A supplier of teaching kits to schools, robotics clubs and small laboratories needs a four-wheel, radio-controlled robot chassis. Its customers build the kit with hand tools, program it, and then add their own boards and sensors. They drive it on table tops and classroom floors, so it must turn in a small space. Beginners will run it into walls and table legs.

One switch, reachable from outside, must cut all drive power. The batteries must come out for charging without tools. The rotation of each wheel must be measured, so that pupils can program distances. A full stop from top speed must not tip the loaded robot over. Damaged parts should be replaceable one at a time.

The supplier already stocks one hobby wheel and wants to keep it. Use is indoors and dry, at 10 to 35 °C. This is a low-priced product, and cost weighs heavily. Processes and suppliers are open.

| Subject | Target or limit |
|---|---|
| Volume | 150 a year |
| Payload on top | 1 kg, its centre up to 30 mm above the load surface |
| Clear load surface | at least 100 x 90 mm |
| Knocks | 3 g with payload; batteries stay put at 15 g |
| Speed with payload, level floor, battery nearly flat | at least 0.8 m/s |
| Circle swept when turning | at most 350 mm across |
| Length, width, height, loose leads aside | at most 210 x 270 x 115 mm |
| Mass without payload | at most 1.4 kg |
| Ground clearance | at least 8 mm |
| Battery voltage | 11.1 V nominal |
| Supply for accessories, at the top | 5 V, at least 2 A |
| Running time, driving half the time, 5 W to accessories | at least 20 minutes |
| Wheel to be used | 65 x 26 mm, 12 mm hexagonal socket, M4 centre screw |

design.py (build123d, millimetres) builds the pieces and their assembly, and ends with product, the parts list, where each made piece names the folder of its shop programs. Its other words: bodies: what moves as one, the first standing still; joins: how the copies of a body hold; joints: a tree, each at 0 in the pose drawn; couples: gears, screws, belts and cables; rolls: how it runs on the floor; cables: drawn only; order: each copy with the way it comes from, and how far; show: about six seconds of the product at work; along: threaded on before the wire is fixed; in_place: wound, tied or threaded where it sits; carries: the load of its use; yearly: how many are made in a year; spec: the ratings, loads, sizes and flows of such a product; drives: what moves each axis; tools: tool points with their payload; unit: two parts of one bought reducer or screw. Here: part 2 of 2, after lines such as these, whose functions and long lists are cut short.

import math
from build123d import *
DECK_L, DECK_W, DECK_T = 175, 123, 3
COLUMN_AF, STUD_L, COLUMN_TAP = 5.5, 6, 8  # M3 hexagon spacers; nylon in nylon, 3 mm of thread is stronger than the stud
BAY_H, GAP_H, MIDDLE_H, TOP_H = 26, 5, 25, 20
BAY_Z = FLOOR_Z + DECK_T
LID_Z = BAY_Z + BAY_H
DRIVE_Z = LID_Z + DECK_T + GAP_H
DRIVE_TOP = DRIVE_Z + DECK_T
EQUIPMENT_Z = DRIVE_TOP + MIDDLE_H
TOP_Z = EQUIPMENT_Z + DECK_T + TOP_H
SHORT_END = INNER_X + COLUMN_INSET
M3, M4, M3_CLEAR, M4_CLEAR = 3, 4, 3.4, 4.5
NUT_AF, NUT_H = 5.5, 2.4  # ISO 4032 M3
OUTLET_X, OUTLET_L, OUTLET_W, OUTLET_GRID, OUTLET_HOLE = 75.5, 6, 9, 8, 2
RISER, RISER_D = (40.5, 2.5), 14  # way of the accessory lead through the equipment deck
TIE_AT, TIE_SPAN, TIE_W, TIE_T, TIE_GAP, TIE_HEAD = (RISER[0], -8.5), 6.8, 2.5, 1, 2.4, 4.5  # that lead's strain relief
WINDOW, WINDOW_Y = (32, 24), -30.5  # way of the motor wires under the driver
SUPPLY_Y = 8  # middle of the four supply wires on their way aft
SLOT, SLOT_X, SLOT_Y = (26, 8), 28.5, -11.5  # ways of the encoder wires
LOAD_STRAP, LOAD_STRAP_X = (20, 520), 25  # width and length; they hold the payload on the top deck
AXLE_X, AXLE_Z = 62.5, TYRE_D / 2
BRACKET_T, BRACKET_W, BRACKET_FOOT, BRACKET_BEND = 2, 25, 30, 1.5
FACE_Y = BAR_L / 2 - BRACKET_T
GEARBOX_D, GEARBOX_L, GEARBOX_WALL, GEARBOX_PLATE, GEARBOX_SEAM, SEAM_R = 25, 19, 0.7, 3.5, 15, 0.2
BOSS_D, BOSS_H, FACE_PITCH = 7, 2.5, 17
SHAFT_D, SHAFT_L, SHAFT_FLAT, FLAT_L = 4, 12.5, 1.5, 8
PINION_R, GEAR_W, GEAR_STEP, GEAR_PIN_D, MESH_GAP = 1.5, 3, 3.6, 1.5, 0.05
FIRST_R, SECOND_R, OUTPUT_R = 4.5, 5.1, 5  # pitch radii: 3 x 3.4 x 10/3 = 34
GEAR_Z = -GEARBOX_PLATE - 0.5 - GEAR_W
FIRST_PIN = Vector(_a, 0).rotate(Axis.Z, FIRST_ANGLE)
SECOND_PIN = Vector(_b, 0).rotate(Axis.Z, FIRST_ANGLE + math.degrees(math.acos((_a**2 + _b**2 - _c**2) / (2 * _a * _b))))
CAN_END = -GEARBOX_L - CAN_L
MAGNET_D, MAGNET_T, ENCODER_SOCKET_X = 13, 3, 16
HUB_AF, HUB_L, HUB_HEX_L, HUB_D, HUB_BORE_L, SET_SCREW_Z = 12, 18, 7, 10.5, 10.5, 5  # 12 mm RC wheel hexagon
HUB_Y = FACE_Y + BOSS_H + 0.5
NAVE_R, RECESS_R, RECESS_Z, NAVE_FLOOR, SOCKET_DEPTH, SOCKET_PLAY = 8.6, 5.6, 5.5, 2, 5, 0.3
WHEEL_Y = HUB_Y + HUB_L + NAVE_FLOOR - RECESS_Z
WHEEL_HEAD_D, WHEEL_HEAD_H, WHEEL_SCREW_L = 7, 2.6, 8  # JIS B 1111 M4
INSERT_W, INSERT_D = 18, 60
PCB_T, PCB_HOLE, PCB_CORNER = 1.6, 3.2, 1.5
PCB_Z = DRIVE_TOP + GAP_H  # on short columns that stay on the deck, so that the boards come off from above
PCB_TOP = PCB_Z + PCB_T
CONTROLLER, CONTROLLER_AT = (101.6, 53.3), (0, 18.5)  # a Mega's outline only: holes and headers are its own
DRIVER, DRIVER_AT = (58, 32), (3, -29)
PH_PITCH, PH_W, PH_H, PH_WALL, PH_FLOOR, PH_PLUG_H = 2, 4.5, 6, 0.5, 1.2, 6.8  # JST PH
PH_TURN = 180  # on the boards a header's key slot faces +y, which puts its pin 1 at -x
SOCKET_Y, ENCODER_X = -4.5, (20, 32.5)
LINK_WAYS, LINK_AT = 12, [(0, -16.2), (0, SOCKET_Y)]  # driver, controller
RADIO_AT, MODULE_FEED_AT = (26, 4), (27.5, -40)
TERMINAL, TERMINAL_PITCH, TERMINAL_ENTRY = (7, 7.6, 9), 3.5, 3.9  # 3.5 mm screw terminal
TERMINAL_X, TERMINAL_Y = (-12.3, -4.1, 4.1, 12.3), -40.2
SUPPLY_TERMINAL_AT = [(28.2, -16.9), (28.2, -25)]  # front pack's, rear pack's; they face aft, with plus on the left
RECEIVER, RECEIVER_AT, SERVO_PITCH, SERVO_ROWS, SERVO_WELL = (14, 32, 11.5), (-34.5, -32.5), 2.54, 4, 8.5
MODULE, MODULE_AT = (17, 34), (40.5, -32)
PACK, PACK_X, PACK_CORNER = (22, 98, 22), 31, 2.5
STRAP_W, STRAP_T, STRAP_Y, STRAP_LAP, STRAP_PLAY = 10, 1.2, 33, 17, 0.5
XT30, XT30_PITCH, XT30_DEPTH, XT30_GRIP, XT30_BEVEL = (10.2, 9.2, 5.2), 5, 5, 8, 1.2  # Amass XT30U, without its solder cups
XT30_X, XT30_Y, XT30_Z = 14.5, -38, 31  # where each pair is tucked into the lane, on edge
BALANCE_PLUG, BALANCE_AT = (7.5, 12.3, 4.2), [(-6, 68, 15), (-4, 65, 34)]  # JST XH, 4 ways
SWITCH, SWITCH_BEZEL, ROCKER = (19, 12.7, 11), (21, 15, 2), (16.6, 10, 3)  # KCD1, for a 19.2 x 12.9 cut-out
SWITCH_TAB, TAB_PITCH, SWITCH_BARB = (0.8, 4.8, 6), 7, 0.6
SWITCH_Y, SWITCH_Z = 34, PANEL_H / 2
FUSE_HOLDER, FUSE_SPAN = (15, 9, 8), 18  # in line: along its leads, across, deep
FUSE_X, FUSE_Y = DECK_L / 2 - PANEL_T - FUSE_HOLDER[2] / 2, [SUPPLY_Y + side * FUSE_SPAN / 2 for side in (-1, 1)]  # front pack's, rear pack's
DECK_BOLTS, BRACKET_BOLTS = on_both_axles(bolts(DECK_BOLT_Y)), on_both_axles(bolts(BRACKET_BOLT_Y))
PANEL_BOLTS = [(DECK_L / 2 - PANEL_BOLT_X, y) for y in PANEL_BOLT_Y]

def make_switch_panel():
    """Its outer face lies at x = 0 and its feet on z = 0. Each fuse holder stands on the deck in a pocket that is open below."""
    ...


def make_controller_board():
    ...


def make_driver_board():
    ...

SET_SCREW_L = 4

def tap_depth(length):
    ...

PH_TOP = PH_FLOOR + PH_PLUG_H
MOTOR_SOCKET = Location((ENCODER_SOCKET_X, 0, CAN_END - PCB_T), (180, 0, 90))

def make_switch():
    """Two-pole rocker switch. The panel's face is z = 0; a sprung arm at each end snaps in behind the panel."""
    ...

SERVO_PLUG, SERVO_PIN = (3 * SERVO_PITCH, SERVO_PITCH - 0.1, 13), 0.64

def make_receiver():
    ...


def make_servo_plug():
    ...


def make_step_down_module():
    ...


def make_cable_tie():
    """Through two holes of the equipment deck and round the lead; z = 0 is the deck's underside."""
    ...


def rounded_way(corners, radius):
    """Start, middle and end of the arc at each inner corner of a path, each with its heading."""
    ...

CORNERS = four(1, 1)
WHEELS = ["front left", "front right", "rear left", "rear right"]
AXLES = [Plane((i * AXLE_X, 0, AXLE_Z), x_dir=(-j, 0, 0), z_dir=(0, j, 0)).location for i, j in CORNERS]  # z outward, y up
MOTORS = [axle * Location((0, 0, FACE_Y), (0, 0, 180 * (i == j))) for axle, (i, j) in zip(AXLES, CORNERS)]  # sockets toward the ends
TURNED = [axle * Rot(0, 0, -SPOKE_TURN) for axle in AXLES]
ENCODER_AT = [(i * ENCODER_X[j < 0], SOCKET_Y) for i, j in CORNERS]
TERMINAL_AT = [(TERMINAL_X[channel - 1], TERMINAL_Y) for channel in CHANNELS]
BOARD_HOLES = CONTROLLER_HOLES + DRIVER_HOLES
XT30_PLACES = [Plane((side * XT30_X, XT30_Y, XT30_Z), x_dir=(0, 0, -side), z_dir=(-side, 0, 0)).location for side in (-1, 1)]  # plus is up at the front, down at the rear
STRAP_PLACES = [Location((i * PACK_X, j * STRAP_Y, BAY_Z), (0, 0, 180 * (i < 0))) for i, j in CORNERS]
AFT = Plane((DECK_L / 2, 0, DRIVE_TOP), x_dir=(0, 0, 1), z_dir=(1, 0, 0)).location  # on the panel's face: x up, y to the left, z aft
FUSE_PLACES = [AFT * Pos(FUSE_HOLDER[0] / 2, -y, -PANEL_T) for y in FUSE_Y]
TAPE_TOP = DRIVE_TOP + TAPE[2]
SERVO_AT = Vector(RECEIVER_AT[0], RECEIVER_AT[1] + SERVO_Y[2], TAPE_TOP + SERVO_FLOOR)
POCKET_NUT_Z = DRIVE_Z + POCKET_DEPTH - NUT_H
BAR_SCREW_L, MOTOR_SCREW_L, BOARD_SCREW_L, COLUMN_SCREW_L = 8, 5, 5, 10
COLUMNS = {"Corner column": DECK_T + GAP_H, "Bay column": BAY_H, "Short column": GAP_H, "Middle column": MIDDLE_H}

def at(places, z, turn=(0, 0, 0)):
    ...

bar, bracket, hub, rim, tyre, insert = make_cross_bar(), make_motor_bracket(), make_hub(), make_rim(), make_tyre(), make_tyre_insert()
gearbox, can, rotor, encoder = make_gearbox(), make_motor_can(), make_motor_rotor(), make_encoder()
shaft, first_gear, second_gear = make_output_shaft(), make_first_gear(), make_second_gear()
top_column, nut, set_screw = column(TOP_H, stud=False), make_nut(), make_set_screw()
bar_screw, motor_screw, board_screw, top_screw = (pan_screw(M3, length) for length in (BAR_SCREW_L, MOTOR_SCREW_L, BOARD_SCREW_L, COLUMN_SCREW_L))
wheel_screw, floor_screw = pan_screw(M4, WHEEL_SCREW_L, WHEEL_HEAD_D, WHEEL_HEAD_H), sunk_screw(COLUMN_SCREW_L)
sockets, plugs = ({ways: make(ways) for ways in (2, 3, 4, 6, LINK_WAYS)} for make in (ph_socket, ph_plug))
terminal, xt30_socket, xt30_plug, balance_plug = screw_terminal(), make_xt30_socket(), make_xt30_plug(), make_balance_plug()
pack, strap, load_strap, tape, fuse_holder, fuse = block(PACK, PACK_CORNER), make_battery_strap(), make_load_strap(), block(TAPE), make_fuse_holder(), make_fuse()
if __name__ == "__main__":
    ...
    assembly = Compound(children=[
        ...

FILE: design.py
        *[axle * Pos(0, 0, FACE_Y) * bracket for axle in AXLES],  # Motor bracket
        *[place * bar_screw for place in at(BRACKET_BOLTS + DECK_BOLTS, DRIVE_TOP + DECK_T)],  # Bar screw
        *[place * nut for place in at(BRACKET_BOLTS, DRIVE_TOP - BRACKET_T - NUT_H) + at(DECK_BOLTS, POCKET_NUT_Z, (0, 0, 30))],  # Bar nut
        *[motor * gearbox for motor in MOTORS],  # Gearbox
        *[motor * can for motor in MOTORS],  # Motor can
        *[motor * rotor for motor in MOTORS],  # Motor rotor
        *[motor * encoder for motor in MOTORS],  # Encoder
        *[motor * Pos(FIRST_PIN.X, FIRST_PIN.Y, GEAR_Z - 2 * GEAR_STEP) * first_gear for motor in MOTORS],  # First gear
        *[motor * Pos(SECOND_PIN.X, SECOND_PIN.Y, GEAR_Z - GEAR_STEP) * second_gear for motor in MOTORS],  # Second gear
        *[axle * Pos(0, 0, FACE_Y) * shaft for axle in TURNED],  # Output shaft
        *[motor * Pos(side * FACE_PITCH / 2, 0, BRACKET_T) * motor_screw for motor in MOTORS for side in (-1, 1)],  # Motor screw
        *[motor * MOTOR_SOCKET * plugs[6] for motor in MOTORS],  # Motor plug

        *[axle * Pos(0, 0, HUB_Y) * hub for axle in TURNED],  # Hub
        *[axle * Location((0, SHAFT_FLAT + SET_SCREW_L, HUB_Y + SET_SCREW_Z), (-90, 0, 0)) * set_screw for axle in TURNED],  # Set screw
        *[axle * Pos(0, 0, WHEEL_Y) * rim for axle in TURNED],  # Rim
        *[axle * Pos(0, 0, WHEEL_Y) * tyre for axle in TURNED],  # Tyre
        *[axle * Pos(0, 0, WHEEL_Y - INSERT_W / 2) * insert for axle in TURNED],  # Tyre insert
        *[axle * Pos(0, 0, WHEEL_Y + RECESS_Z) * wheel_screw for axle in TURNED],  # Wheel screw

        Location((*CONTROLLER_AT, PCB_Z)) * make_controller_board(),  # Controller board-1
        Location((*DRIVER_AT, PCB_Z)) * make_driver_board(),  # Driver board-1
        *[place * board_screw for place in at(BOARD_HOLES, PCB_TOP)],  # Board screw
        *[place * nut for place in at(BOARD_HOLES, DRIVE_Z - NUT_H)],  # Board nut
        *[place * sockets[4] for place in at(ENCODER_AT, PCB_TOP, (0, 0, PH_TURN))],  # Encoder socket
        *[place * plugs[4] for place in at(ENCODER_AT, PCB_TOP, (0, 0, PH_TURN))],  # Encoder plug
        *[place * sockets[LINK_WAYS] for place in at(LINK_AT, PCB_TOP, (0, 0, PH_TURN))],  # Link socket
        *[place * plugs[LINK_WAYS] for place in at(LINK_AT, PCB_TOP, (0, 0, PH_TURN))],  # Link plug
        Location((*RADIO_AT, PCB_TOP), (0, 0, PH_TURN)) * sockets[3],  # Radio socket-1
        Location((*RADIO_AT, PCB_TOP), (0, 0, PH_TURN)) * plugs[3],  # Radio plug-1
        Location((*MODULE_FEED_AT, PCB_TOP), (0, 0, PH_TURN + 90)) * sockets[2],  # Module socket-1
        Location((*MODULE_FEED_AT, PCB_TOP), (0, 0, PH_TURN + 90)) * plugs[2],  # Module plug-1
        *[place * terminal for place in at(TERMINAL_AT, PCB_TOP)],  # Motor terminal
        *[place * terminal for place in at(SUPPLY_TERMINAL_AT, PCB_TOP, (0, 0, 90))],  # Supply terminal
        *[place * tape for place in at([RECEIVER_AT, MODULE_AT], DRIVE_TOP)],  # Foam tape
        Location((*RECEIVER_AT, TAPE_TOP)) * make_receiver(),  # Receiver-1
        Location(SERVO_AT) * make_servo_plug(),  # Servo plug-1
        Location((*MODULE_AT, TAPE_TOP)) * make_step_down_module(),  # Step-down module-1
        Location((*TIE_AT, EQUIPMENT_Z)) * make_cable_tie(),  # Cable tie-1

        Location((DECK_L / 2, 0, DRIVE_TOP)) * make_switch_panel(),  # Switch panel-1
        *[place * bar_screw for place in at(PANEL_BOLTS, DRIVE_TOP + DECK_T)],  # Panel screw
        *[place * nut for place in at(PANEL_BOLTS, POCKET_NUT_Z, (0, 0, 30))],  # Panel nut
        AFT * Pos(SWITCH_Z, -SWITCH_Y) * make_switch(),  # Switch-1
        *[place * fuse_holder for place in FUSE_PLACES],  # Fuse holder
        *[place * fuse for place in FUSE_PLACES],  # Fuse

        *[place * pack for place in at([(-PACK_X, 0), (PACK_X, 0)], BAY_Z)],  # Battery
        *[place * strap for place in STRAP_PLACES],  # Battery strap
        *[place * xt30_socket for place in XT30_PLACES],  # Power socket
        *[place * xt30_plug for place in XT30_PLACES],  # Power plug
        *[Location(place) * balance_plug for place in BALANCE_AT],  # Balance plug
    ])


# ================================================================ wiring
SIGNAL_D, MOTOR_WIRE_D, LEAD_D, MAIN_D = 1, 1.3, 2.3, 3  # 26, 22, 18 and 16 AWG
RUN_Z, SUPPLY_Z = DRIVE_Z - 0.9, LID_Z + DECK_T + 1.3  # in the gap over the lid: motor wires above, supply wires below
UNDER_Z, ENTRY_Z = DRIVE_TOP + 2.4, PCB_TOP + TERMINAL_ENTRY  # under the driver, and into its terminals
PLUG_Z = PCB_TOP + PH_TOP
ARCH_Z, HIGH_Z = PLUG_Z + 4.5, EQUIPMENT_Z - 2.5
ENCODER_LANE, MOTOR_LANE = (-21, 4, -21, 22), (-26.5, 12, -26.5, 27.5)  # y of each motor's wires
LEAD_PITCH = LEAD_D + 0.2


def wire(d, colour, corners, bend=3.1):
    """A wire along straight runs, bent to so many diameters at each corner."""
    corners = [Vector(p) for p in corners]
    way = [(corners[0], corners[1] - corners[0]), *(p for arc in rounded_way(corners, bend * d) for p in arc), (corners[-1], corners[-1] - corners[-2])]
    way = [p for p, before in zip(way, [None] + way) if before is None or (p[0] - before[0]).length > 0.4]
    return {"d": d, "finish": colour if colour == "tin" else f"{colour} plastic", "through": [["chassis", list(p), list(heading.normalized())] for p, heading in way]}


def loom(d, colours, corners, bend=3.1):
    """Wires side by side: each corner is the loom's middle and the step from one wire to the next."""
    return [wire(d, colour, [Vector(p) + Vector(step) * (k - (len(colours) - 1) / 2) for p, step in corners], bend) for k, colour in enumerate(colours)]


def motor_wires(k):
    """From a motor's plug through the gap over the lid: two wires to the driver, four to the controller.
    The JGA25-370's pins: 1 motor (red), 2 ground (black), 3 and 4 signals (yellow, green), 5 supply (blue), 6 motor (white)."""
    i, j = CORNERS[k]
    up, bulge = -i * j, 4 * (i < 0 < j)
    x, y, inner = i * (AXLE_X + ENCODER_SOCKET_X), j * (FACE_Y + CAN_END - PCB_T - PH_TOP), i * (SHORT_END + 8)

    def start(pins_apart, lane, pitch):
        step = (0, 0, up * pins_apart * PH_PITCH)
        return [((x, y, AXLE_Z), step), ((x + i * bulge, lane, AXLE_Z), step), ((inner, lane, RUN_Z), (0, i * j * 1.4 * pitch, 0))]

    lane, to, p, front = MOTOR_LANE[k], TERMINAL_AT[k][0], MOTOR_WIRE_D + 0.1, TERMINAL_Y - 10
    power = start(5, lane, p) + [
        ((to, lane, RUN_Z), (-j * p, i * j * p, 0)), ((to, WINDOW_Y - 3, RUN_Z), (-j * p, 0, 0)), ((to, TERMINAL_Y, UNDER_Z), (-j * p, 0, 0)),
        ((to, front, UNDER_Z), (-j * TERMINAL_PITCH, 0, 0)), ((to, front, ENTRY_Z), (-j * TERMINAL_PITCH, 0, 0)), ((to, TERMINAL_Y - 1, ENTRY_Z), (-j * TERMINAL_PITCH, 0, 0))]
    lane, to, p = ENCODER_LANE[k], ENCODER_AT[k][0], SIGNAL_D + 0.1
    signal = start(1, lane, p) + [
        ((to, lane, RUN_Z), (-p, i * j * p, 0)), ((to, SLOT_Y, RUN_Z), (-p, 0, 0)),
        ((to, SLOT_Y, ARCH_Z), (-PH_PITCH, 0, 0)), ((to, SOCKET_Y, ARCH_Z), (-PH_PITCH, 0, 0)), ((to, SOCKET_Y, PLUG_Z), (-PH_PITCH, 0, 0))]
    return loom(MOTOR_WIRE_D, ["red", "white"], power) + loom(SIGNAL_D, ["black", "yellow", "green", "blue"], signal)


def xt30_pins(side):
    """Colour and height of an XT30's upper and lower lead: red is on its square side."""
    return list(zip(["red", "black"][::-side], (XT30_Z + XT30_PITCH / 2, XT30_Z - XT30_PITCH / 2)))


def battery_wires(side):
    """A pack's two leads, from its right end along the lane's floor and up into its plug at the left; and its balance lead."""
    end, tail, low, (bx, by, bz) = PACK[1] / 2, XT30_Y - XT30_GRIP, BAY_Z + MAIN_D / 2 + 0.1, BALANCE_AT[side > 0]
    turn, leads = 3.2 * MAIN_D, []
    for (colour, z), (out, high), lane, reach, slack in zip(xt30_pins(side), ((28, 28), (24, 20)), (8, 1.6), (0, 3.4), (4.5, 0)):
        leads.append(wire(MAIN_D, colour, [(side * out, end, high), (side * out, end + turn + reach, high), (side * lane, end + turn + reach, low + 1.4 * reach),
                                           (side * lane, tail - turn - slack, low), (side * XT30_X, tail - turn - slack, z), (side * XT30_X, tail, z)]))
    out, z = side * (PACK_X + 3), max(bz - 2, BAY_Z + 5)
    return leads + loom(SIGNAL_D, ["red", "black", "black", "black"], [((out, end, z), (side * 1.2, 0, 0)), ((out, by, z), (side * 1.2, 2.5, 0)), ((bx + side * BALANCE_PLUG[0] / 2, by, bz), (0, 2.5, 0))])


def supply_wires(side):
    """One pack's two wires: from its XT30 in a loop, which lets the pair be drawn out at the left, up through the lid and aft.
    Red goes on through its fuse and its pole of the switch; both come forward over the cross bar to the driver."""
    tail, loop_y, loop_z, turn = XT30_Y + XT30[1], SUPPLY_Y + 20, BAY_Z + 9, 3.2 * LEAD_D
    fuse_y, pole_y, tab_x = FUSE_Y[side > 0], SWITCH_Y - side * TAB_PITCH / 2, DECK_L / 2 - SWITCH[2] - SWITCH_TAB[2]
    fuse_top, tab_in, tab_out = DRIVE_TOP + FUSE_HOLDER[0], DRIVE_TOP + SWITCH_Z + TAB_PITCH / 2, DRIVE_TOP + SWITCH_Z - TAB_PITCH / 2
    aft = {}
    for (colour, z), lane, further in zip(xt30_pins(side), (1.5, 0.5), (0, 3)):
        x, y = side * lane * LEAD_PITCH, SUPPLY_Y + side * (1.5 if colour == "red" else -0.5) * LEAD_PITCH
        aft[colour] = [(side * XT30_X, tail, z), (side * XT30_X, loop_y + further, z), (x, loop_y + further, loop_z), (x, y, loop_z), (x, y, SUPPLY_Z)]

    def to_driver(y, z, pin):
        (face, middle), x = SUPPLY_TERMINAL_AT[side > 0], AXLE_X - (2.5 - side + pin / 2) * LEAD_PITCH
        return [(x, y, z), (x, middle + pin * TERMINAL_PITCH / 2, ENTRY_Z), (face + 1, middle + pin * TERMINAL_PITCH / 2, ENTRY_Z)]

    red_y, black_y, back, over = aft["red"][-1][1], aft["black"][-1][1], tab_x - turn - 3 * (side < 0), ENTRY_Z + LEAD_PITCH
    return [wire(LEAD_D, "red", aft["red"] + [(AXLE_X, red_y, SUPPLY_Z), (FUSE_X - 1.5 * turn, fuse_y, SUPPLY_Z), (FUSE_X, fuse_y, SUPPLY_Z), (FUSE_X, fuse_y, DRIVE_TOP + 1)]),
            wire(LEAD_D, "red", [(FUSE_X, fuse_y, fuse_top), (FUSE_X, fuse_y, fuse_top + turn), (back, fuse_y, fuse_top + turn), (back, pole_y, tab_in), (tab_x, pole_y, tab_in)]),
            wire(LEAD_D, "red", [(tab_x, pole_y, tab_out), *to_driver(pole_y, tab_out, -1)]),
            wire(LEAD_D, "black", aft["black"] + [(FUSE_X, black_y, SUPPLY_Z), (FUSE_X, black_y, over), *to_driver(black_y, over, 1)])]


def radio_wires():
    """The receiver's jumpers with their slack loop, and its sleeved aerial."""
    x, y, z = SERVO_AT + (0, 0, SERVO_PLUG[2])
    p, front, far_end, low = SIGNAL_D + 0.1, -53, RECEIVER_AT[1] + RECEIVER[1] / 2, LID_Z + DECK_T + 0.8
    jumpers = loom(SIGNAL_D, ["white", "grey", "purple"], [
        ((x, y, z), (-SERVO_PITCH, 0, 0)), ((x, y, HIGH_Z), (-p, 0, p)), ((9, front, HIGH_Z), (p, 0, p)), ((10, front, 61), (p, 0, 0.5)), ((14, front, 57), (0.5, 0, p)),
        ((20, front, 57), (-0.5, 0, p)), ((24, front, 62), (-p, 0, 0.5)), ((RADIO_AT[0], front, HIGH_Z), (-p, 0, 0)), ((*RADIO_AT, HIGH_Z), (-PH_PITCH, 0, 0)), ((*RADIO_AT, PLUG_Z), (-PH_PITCH, 0, 0))])
    root, tip = (-6, -57.5, low + 1), (-23, -67, low + 1)
    aerial = wire(SIGNAL_D, "black", [(-39, far_end, PCB_Z), (-39, SLOT_Y, PCB_Z), (-39, SLOT_Y, low), (-39, -46, low), (2, -46, low), (2, -53, low), root])
    return jumpers + [aerial, wire(3.4, "black", [root, tip])]


def accessory_wires():
    """The step-down module's feed, and its lead: tied under the equipment deck, then up through both upper decks to two tinned tips."""
    (x, y), pad_z, across = MODULE_FEED_AT, TAPE_TOP + PCB_T, (0, PH_PITCH, 0)
    inlet, outlet_y = MODULE_AT[0] - MODULE[0] / 2 + 3.6, MODULE_AT[1] + MODULE[1] / 2 - 6
    wires = loom(MOTOR_WIRE_D, ["red", "black"], [((x, y, PLUG_Z), across), ((x, y, ARCH_Z), across), ((inlet, y, ARCH_Z), across), ((inlet, y, pad_z), across)])
    low, high = EQUIPMENT_Z - TIE_GAP / 2, 88.5
    for colour, side, free, tip in (("red", -1, [(74.2, -1, 101.5), (80, 14.5, 110.5), (94, 14.5, 124.5), (102.5, 14.5, 140)], (105.5, 13, 145)),
                                    ("black", 1, [(77.2, 0.3, 101.5), (82, 10, 115), (93.5, 19, 128.5), (98, 32, 131)], (99, 37, 131.5))):
        x, y = TIE_AT[0] - side * TIE_GAP / 2, RISER[1] + 0.5 + side * 1.3
        way = [(MODULE_AT[0] - side * 2.5, outlet_y, pad_z), (x, outlet_y, low), (x, y, low), (x, y, high), (OUTLET_X - 1.5, side * 1.5 - 2, high)]
        wires += [wire(LEAD_D, colour, way + free), wire(LEAD_D / 2, "tin", [free[-1], tip])]
    return wires


RIBBON = ["red", "red", "black", "orange", "yellow", "green", "blue", "purple", "grey", "white", "brown", "pink"]
link_wires = loom(SIGNAL_D, RIBBON, [((*LINK_AT[n], z), (PH_PITCH, 0, 0)) for n, z in ((0, PLUG_Z), (0, ARCH_Z), (1, ARCH_Z), (1, PLUG_Z))], bend=4)


# ================================================================ the product
def made(folder, material, finish):
    return {"folder": folder, "material": material, "finish": finish}


def bought(name, finish, material, grams, **more):
    return {"bought": name, "finish": finish, "material": material, "grams": grams, **more}


def thread(male, z0, z1, x=0, d=M3, pitch=0.5):
    return {"male": male, "d": d, "pitch": pitch, "from": [x, 0, z0], "to": [x, 0, z1]}


def copies(name, last, first=1):
    return [f"{name}-{n}" for n in range(first, last + 1)]


def put(names, way, travel=15):
    return {"put": names, "from": way, "travel": travel}


UP, DOWN, BACK = [0, 0, 1], [0, 0, -1], [1, 0, 0]
GREY, NYLON, STEEL = "#8b8e93 plastic", "#1c1c1e plastic", "zinc steel"
GEARMOTOR = "JGA25-370 DC gear motor 12 V 1.2 A, spur gearbox 34:1, with encoder"
GEARMOTOR_PARTS = ["Gearbox", "Motor can", "Motor rotor", "Encoder", "First gear", "Second gear", "Output shaft"]
WHEEL, WHEEL_PARTS = "RC wheel 65 x 26, ten spokes, 12 mm hexagon, with tyre and foam insert", ["Rim", "Tyre", "Tyre insert"]
PH_PAIRS = {"Encoder": (4, 4), "Link": (LINK_WAYS, 2), "Radio": (3, 1), "Module": (2, 1)}  # ways, copies
ON_CONTROLLER = copies("Encoder socket", 4) + ["Link socket-2", "Radio socket-1"]
ON_DRIVER = copies("Motor terminal", 4) + copies("Supply terminal", 2) + ["Link socket-1", "Module socket-1"]
BOARDS = {"Controller board-1": ON_CONTROLLER, "Driver board-1": ON_DRIVER}
NUMBERED = [(n, name, [0, j, 0]) for n, (name, (_, j)) in enumerate(zip(WHEELS, CORNERS), 1)]  # copy, wheel, outward

product = {
    "name": "Four-wheel RC robot chassis",
    "yearly": 150,
    "pieces": {
        **{name: made(name.lower().replace(" ", "_"), "PLA", GREY) for name in ("Floor deck", "Battery lid", "Drive deck", "Equipment deck", "Top deck", "Cross bar", "Switch panel")},
        "Motor bracket": made("motor_bracket", "steel DC01", "black paint"),
        "Hub": {**made("hub", "brass C360", "brass"), "threads": [thread(False, HUB_BORE_L, HUB_L, d=M4, pitch=0.7)]},
        "Controller board": made("controller_board", "FR4", "#12306e plastic"),
        "Driver board": made("driver_board", "FR4", "black plastic"),
        "Rim": bought(WHEEL, "#0a50e6 paint", "ABS", 11.5),
        "Tyre": bought(WHEEL, "black rubber", "rubber", 18.5),
        "Tyre insert": bought(WHEEL, "dark grey foam", "foam", 1),
        "Gearbox": bought(GEARMOTOR, STEEL, "steel", 27, threads=[thread(False, 0, -GEARBOX_PLATE, side * FACE_PITCH / 2) for side in (-1, 1)]),
        "Motor can": bought(GEARMOTOR, STEEL, "steel", 36),
        "Motor rotor": bought(GEARMOTOR, "copper", "steel", 22),
        "Encoder": bought(GEARMOTOR, "#d8d5c8 plastic", "FR4", 3),
        "First gear": bought(GEARMOTOR, "brass", "steel", 1.5),
        "Second gear": bought(GEARMOTOR, "steel", "steel", 2),
        "Output shaft": bought(GEARMOTOR, "steel", "steel", 3.5),
        **{name: bought(f"nylon hexagon spacer M3 x {length}, male-female", NYLON, "PA6", round(0.03 * length, 1), threads=[thread(False, 0, tap_depth(length)), thread(True, length, length + STUD_L)])
           for name, length in COLUMNS.items()},
        "Top column": bought(f"nylon hexagon spacer M3 x {TOP_H}, female-female", NYLON, "PA6", 0.5, threads=[thread(False, 0, COLUMN_TAP), thread(False, TOP_H, TOP_H - COLUMN_TAP)]),
        "Floor screw": {"bought": f"ISO10642 M3x{COLUMN_SCREW_L}", "finish": "blackened steel"},
        "Top screw": {"bought": f"ISO7045 M3x{COLUMN_SCREW_L}", "finish": "blackened steel"},
        "Column nut": {"bought": "ISO4032 M3", "finish": "blackened steel"},
        # Bar and panel screws run free in their nuts, so 0.15 N m clamps with 250 N each (16 MPa on the PLA); a dab of varnish then locks the nut.
        **{f"{name} screw": {"bought": f"ISO7045 M3x{BAR_SCREW_L}"} for name in ("Bar", "Panel")},
        **{f"{name} nut": {"bought": "ISO4032 M3"} for name in ("Bar", "Panel", "Board")},
        # Motor, set and wheel screws have a nylon locking patch (DIN 267-28), and are tightened to 0.3 N m over what the patch takes.
        "Motor screw": {"bought": f"ISO7045 M3x{MOTOR_SCREW_L}"},
        "Set screw": {"bought": f"ISO4026 M3x{SET_SCREW_L}", "finish": "blackened steel"},
        "Wheel screw": bought(f"pan head screw M4 x {WHEEL_SCREW_L}, JIS B 1111", STEEL, "steel", 1.3, threads=[thread(True, 0, -WHEEL_SCREW_L, d=M4, pitch=0.7)]),
        "Board screw": bought(f"nylon pan head screw M3 x {BOARD_SCREW_L}", NYLON, "PA6", 0.1, threads=[thread(True, 0, -BOARD_SCREW_L)]),
        **{f"{name} socket": bought(f"JST PH header B{ways}B-PH-K, 2 A", "white plastic", "PA6", ways / 20) for name, (ways, _) in PH_PAIRS.items()},
        **{f"{name} plug": bought(f"JST PH plug PHR-{ways}, 2 A", "white plastic", "PA6", ways / 20) for name, (ways, _) in {**PH_PAIRS, "Motor": (6, 4)}.items()},
        **{f"{name} terminal": bought("screw terminal, 2 ways, 3.5 mm, 10 A", "#1f5fc4 plastic", "PA6", 1.2) for name in ("Motor", "Supply")},
        "Power socket": bought("XT30U-M cable connector, 15 A", "#e0b020 plastic", "PA6", 1.2),
        "Power plug": bought("XT30U-F cable connector, 15 A", "#e0b020 plastic", "PA6", 1.2),
        "Switch": bought("rocker switch KCD1, two poles, on-off, snap-in, 12 V 10 A", NYLON, "PA6", 4),
        "Fuse holder": bought("in-line mini blade fuse holder, 18 AWG, 10 A", NYLON, "PA6", 2),
        "Fuse": bought("mini blade fuse 32 V 5 A", "#c8965a plastic", "PA6", 0.6),
        # The fuses and the low-voltage alarm also guard a plain hobby pack, which has no protection board
        "Battery": bought("lithium-polymer pack 3S 11.1 V 1100 mAh, with 8 A protection board and thermistor", "#55565a plastic", "lithium polymer", 92),
        "Battery strap": bought(f"double-sided hook-and-loop tie {STRAP_W} x 120", "black fabric", "fabric", 0.6),
        "Balance plug": bought("JST XH plug XHP-4", "white plastic", "PA6", 0.3),
        "Load strap": bought(f"double-sided hook-and-loop tape {LOAD_STRAP[0]} x {LOAD_STRAP[1]}", "black fabric", "fabric", 5.2),
        "Receiver": bought("2.4 GHz radio receiver, 5 V, PPM output", NYLON, "ABS", 7),
        "Servo plug": bought("servo plug, 3 ways, 2.54 mm", NYLON, "PA6", 0.3),
        "Step-down module": bought("step-down module 12 V to 5 V 3 A, current-limited", "#9a9ca0 plastic", "FR4", 7),
        "Foam tape": bought("double-sided foam tape 12 x 26 x 1", "black foam", "foam", 0.1),
        "Cable tie": bought("nylon cable tie 100 x 2.5, cut off", NYLON, "PA6", 0.1),
        "Left band": bought("elastic band 40 x 1.5", "#e2b818 rubber", "rubber", 0.2),
        "Right band": bought("elastic band 40 x 1.5", "#e2b818 rubber", "rubber", 0.2),
    },
    "bodies": {
        "chassis": ["Drive deck-1"],
        **{name: [f"{piece}-{n}" for piece in ("Output shaft", "Hub", "Set screw", "Rim", "Tyre", "Tyre insert", "Wheel screw")] for n, name, _ in NUMBERED},
        **{f"{name} {piece.lower()}": [f"{piece}-{n}"] for n, name, _ in NUMBERED for piece in ("Second gear", "First gear", "Motor rotor")},
    },
    "joins": [
        *[[part, board, "solder"] for board, parts in BOARDS.items() for part in parts],
        # Plugs and fuses hold by their sprung contacts and pull out by hand
        *[[f"{name} plug-{n}", f"{name} socket-{n}", "press"] for name, (_, count) in {**PH_PAIRS, "Power": (2, 2)}.items() for n in range(1, count + 1)],
        *[[f"Motor plug-{n}", f"Encoder-{n}", "press"] for n in range(1, 5)],
        *[[f"Fuse-{n}", f"Fuse holder-{n}", "press"] for n in (1, 2)], ["Servo plug-1", "Receiver-1", "press"],
        ["Switch-1", "Switch panel-1", "snap"],
        *[[f"Battery strap-{n}", other, "tie"] for n in range(1, 5) for other in ("Floor deck-1", f"Battery-{(n + 1) // 2}")],
        *[[f"Foam tape-{n}", other, "glue"] for n, unit in ((1, "Receiver-1"), (2, "Step-down module-1")) for other in ("Drive deck-1", unit)],
        ["Cable tie-1", "Equipment deck-1", "tie"],
        *[[f"Load strap-{n}", "Top deck-1", "tie"] for n in (1, 2)],
        ["Left band-1", "Top column-1", "tie"], ["Right band-1", "Top column-2", "tie"],  # hooked on under their own stretch
    ],
    "joints": [
        {"name": f"{name}{part}", "type": "hinge", "on": "chassis", "moves": f"{name}{part}", "at": list((motor * Pos(pin.X, pin.Y, z)).position), "axis": [0, -1, 0]}
        for name, motor in zip(WHEELS, MOTORS)
        for part, pin, z in (("", Vector(), 0), (" second gear", SECOND_PIN, GEAR_Z), (" first gear", FIRST_PIN, GEAR_Z - GEAR_STEP), (" motor rotor", Vector(), -GEARBOX_L - 1))
    ],
    "couples": [
        {"follows": f"{name} {fast.lower()}", "drive": f"{name}{joint}", "ratio": -radius / PINION_R, "between": [f"{fast}-{n}", f"{slow}-{n}"], "unit": True}
        for n, name, _ in NUMBERED
        for fast, slow, joint, radius in (("Second gear", "Output shaft", "", OUTPUT_R), ("First gear", "Second gear", " second gear", SECOND_R), ("Motor rotor", "First gear", " first gear", FIRST_R))
    ],
    # At 12 V the motor runs free at 353 rpm (1.2 m/s, 0.15 A) and stalls at 5.4 A and 0.99 N m. The driver limits it to 1.6 A, four fifths of what its plug bears: 0.27 N m.
    # With the payload a tyre slips at 0.18 N m. With the payload's centre 30 above the top deck the robot tips at 0.78 g, for which two wheels would need 0.28 N m each.
    "drives": [{"joint": name, "by": [f"Gearbox-{n}", f"Output shaft-{n}"], "rated": 0.2, "peak": 0.27, "speed": 353 * 6, "brake": False} for n, name, _ in NUMBERED],
    "rolls": {"along": [-1, 0, 0], "wheels": [[name, f"Tyre-{n}"] for n, name, _ in NUMBERED]},
    "tools": [{"on": "Top deck-1", "at": [0, 0, TOP_Z + DECK_T], "payload_kg": 1}],
    "carries": [{"on": ["Top deck-1"], "newtons": 10}],
    # Rails. The two packs share only their minus, so neither can charge the other; each takes back its own motors' braking current.
    #   11.1 V front, 2.4 A rated, 3.2 A peak: front pack > XT30 > 18 AWG > 5 A fuse > one pole of the switch > supply terminal > the two front bridges.
    #   11.1 V rear, the same and 1.5 A for the module: rear pack > XT30 > 18 AWG > 5 A fuse > the other pole > supply terminal > the two rear bridges.
    #     The switch at the rear is the stop and cuts both. A fuse opens at 6.8 A, below the pack's 8 A protection, the terminals' 10 A and the XT30's 15 A.
    #   11.1 V, 0.5 A: each rail > resettable fuse > twelve-way link > a diode on the controller, which measures both and sounds its buzzer when one is low.
    #     A 15 V clamp behind the two diodes takes the braking current of a rail whose pack is unplugged or switched off.
    #   5 V, 2 A: the controller's converter > processor, USB bridge, encoders, receiver, spare headers, and by the link the bridges' wake and reference pins.
    #   5 V, 3 A: rear rail > resettable fuse > two-way lead > step-down module > accessory lead on the top deck.
    # Each motor: its own DRV8874 bridge (1.6 A limit) > screw terminal > red and white 22 AWG > the motor plug's outer pins. Two PWM lines a bridge come by the link; both high brakes.
    # Each encoder: the motor plug's inner pins > black, yellow, green, blue 26 AWG > its socket on the controller. Receiver: servo plug > three jumpers > the controller's radio socket.
    # Bridges and encoder inputs have the same numbers: 1 front left, 2 front right, 3 rear right, 4 rear left.
    # The limit does not act on a shorted motor, so a processor on the driver board must ramp every change of speed at 0.5 g or less (0.25 s from full speed at 0.5 g).
    # That processor and its program, and the controller's with the mixing, the low-voltage alarm and the stop on a stall or a lost signal, are left out
    "cables": [*(w for k in range(4) for w in motor_wires(k)), *(w for side in (-1, 1) for w in battery_wires(side) + supply_wires(side)), *link_wires, *radio_wires(), *accessory_wires()],
    "order": [
        *[{"group": board, "steps": [{"put": [board]}, put(parts, UP)]} for board, parts in BOARDS.items()],
        {"group": "panel", "steps": [{"put": ["Switch panel-1"]}, put(["Switch-1"], BACK, 25), put(copies("Fuse holder", 2), DOWN, 20), put(copies("Fuse", 2), BACK)]},
        # The robot is built outward from the drive deck, so that every wire is laid and threaded in the open.
        {"put": ["Drive deck-1"]},
        put(copies("Bar nut", 32, 17) + copies("Panel nut", 2), DOWN),
        put(copies("Cross bar", 2), UP),
        put(copies("Bar screw", 32, 17), UP),
        put(copies("Motor bracket", 4), DOWN),
        put(copies("Bar nut", 16), DOWN),
        put(copies("Bar screw", 16), UP),
        put(copies("Short column", 12, 5), UP),
        put(copies("Board nut", 8), DOWN),
        put(["@Controller board-1"], UP), put(["@Driver board-1"], UP),
        put(copies("Board screw", 8), UP),
        put(copies("Foam tape", 2), UP),
        put(["Receiver-1", "Step-down module-1"], UP),
        put(["@panel"], UP, 30),  # with its wires soldered on and sleeved; their two XT30 go down through the slot first
        put(copies("Panel screw", 2), UP, 30),
        *[{"put": [f"{part}-{n}" for part in GEARMOTOR_PARTS], "path": [[0, -out[1] * (SHAFT_L + 2), 0], [0, 0, -40]]} for n, _, out in NUMBERED],
        *[put(copies("Motor screw", 2 * n, 2 * n - 1), out) for n, _, out in NUMBERED],
        *[put([f"Motor plug-{n}"], [0, -out[1], 0], 10) for n, _, out in NUMBERED],
        put([plug for name, (_, count) in PH_PAIRS.items() for plug in copies(f"{name} plug", count)] + ["Servo plug-1"], UP),
        put(copies("Short column", 4) + copies("Corner column", 4), DOWN),
        put(copies("Middle column", 8), UP),
        put(["Battery lid-1"], DOWN),  # the two XT30 pass through its window, and hang out at the left until the packs are in
        put(copies("Bay column", 8), DOWN),
        put(["Floor deck-1"], DOWN, 40),
        put(copies("Floor screw", 8), DOWN),
        put(["Equipment deck-1"], UP),
        {"put": ["Cable tie-1"], "in_place": "tied"},
        put(copies("Top column", 6) + copies("Column nut", 2), UP),
        {"put": ["Left band-1", "Right band-1"], "in_place": "tied"},  # hooked on, with no knot
        put(["Top deck-1"], UP),
        put(copies("Top screw", 6), UP),
        *[step for n, _, out in NUMBERED for step in (
            put([f"Hub-{n}"], out), put([f"Set screw-{n}"], list(Plane(TURNED[n - 1]).y_dir), 8), put([f"{part}-{n}" for part in WHEEL_PARTS], out, 30), put([f"Wheel screw-{n}"], out))],
        # A pack goes in between the right wheels, along the lane and sideways into its cradle; it comes out the same way to be charged, with no tool.
        *[{"put": [f"Battery-{n}"], "path": [[inward * (PACK_X - PACK[0] / 2), 0, 0], [0, 180, 0]]} for n, inward in ((1, 1), (2, -1))],
        {"put": copies("Battery strap", 4), "in_place": "tied"},
        *[step for n in (1, 2) for step in (
            {"group": f"connector {n}", "steps": [{"put": [f"Power socket-{n}"]}, put([f"Power plug-{n}"], [0, -1, 0])]}, put([f"@connector {n}"], [0, -1, 0], 100))],
        put(copies("Balance plug", 2), [0, 1, 0]),
        {"put": copies("Load strap", 2), "in_place": "tied"},
    ],
    "show": [{"move": {"roll": 300}, "seconds": 2}, {"move": {"roll": -100}, "seconds": 2.5}, {"move": {"roll": 0}, "seconds": 1.5}],
    "spec": {"grams": 1250, "volts": 11.1, "loads": [{"on": "Top deck-1", "newtons": 30, "way": DOWN},
                                                     *({"on": f"Battery-{n}", "newtons": 14, "way": [side, 0, 0]} for n, side in ((1, -1), (2, 1))),
                                                     *({"joint": name, "newton_metres": 0.54} for name in WHEELS)]},
}
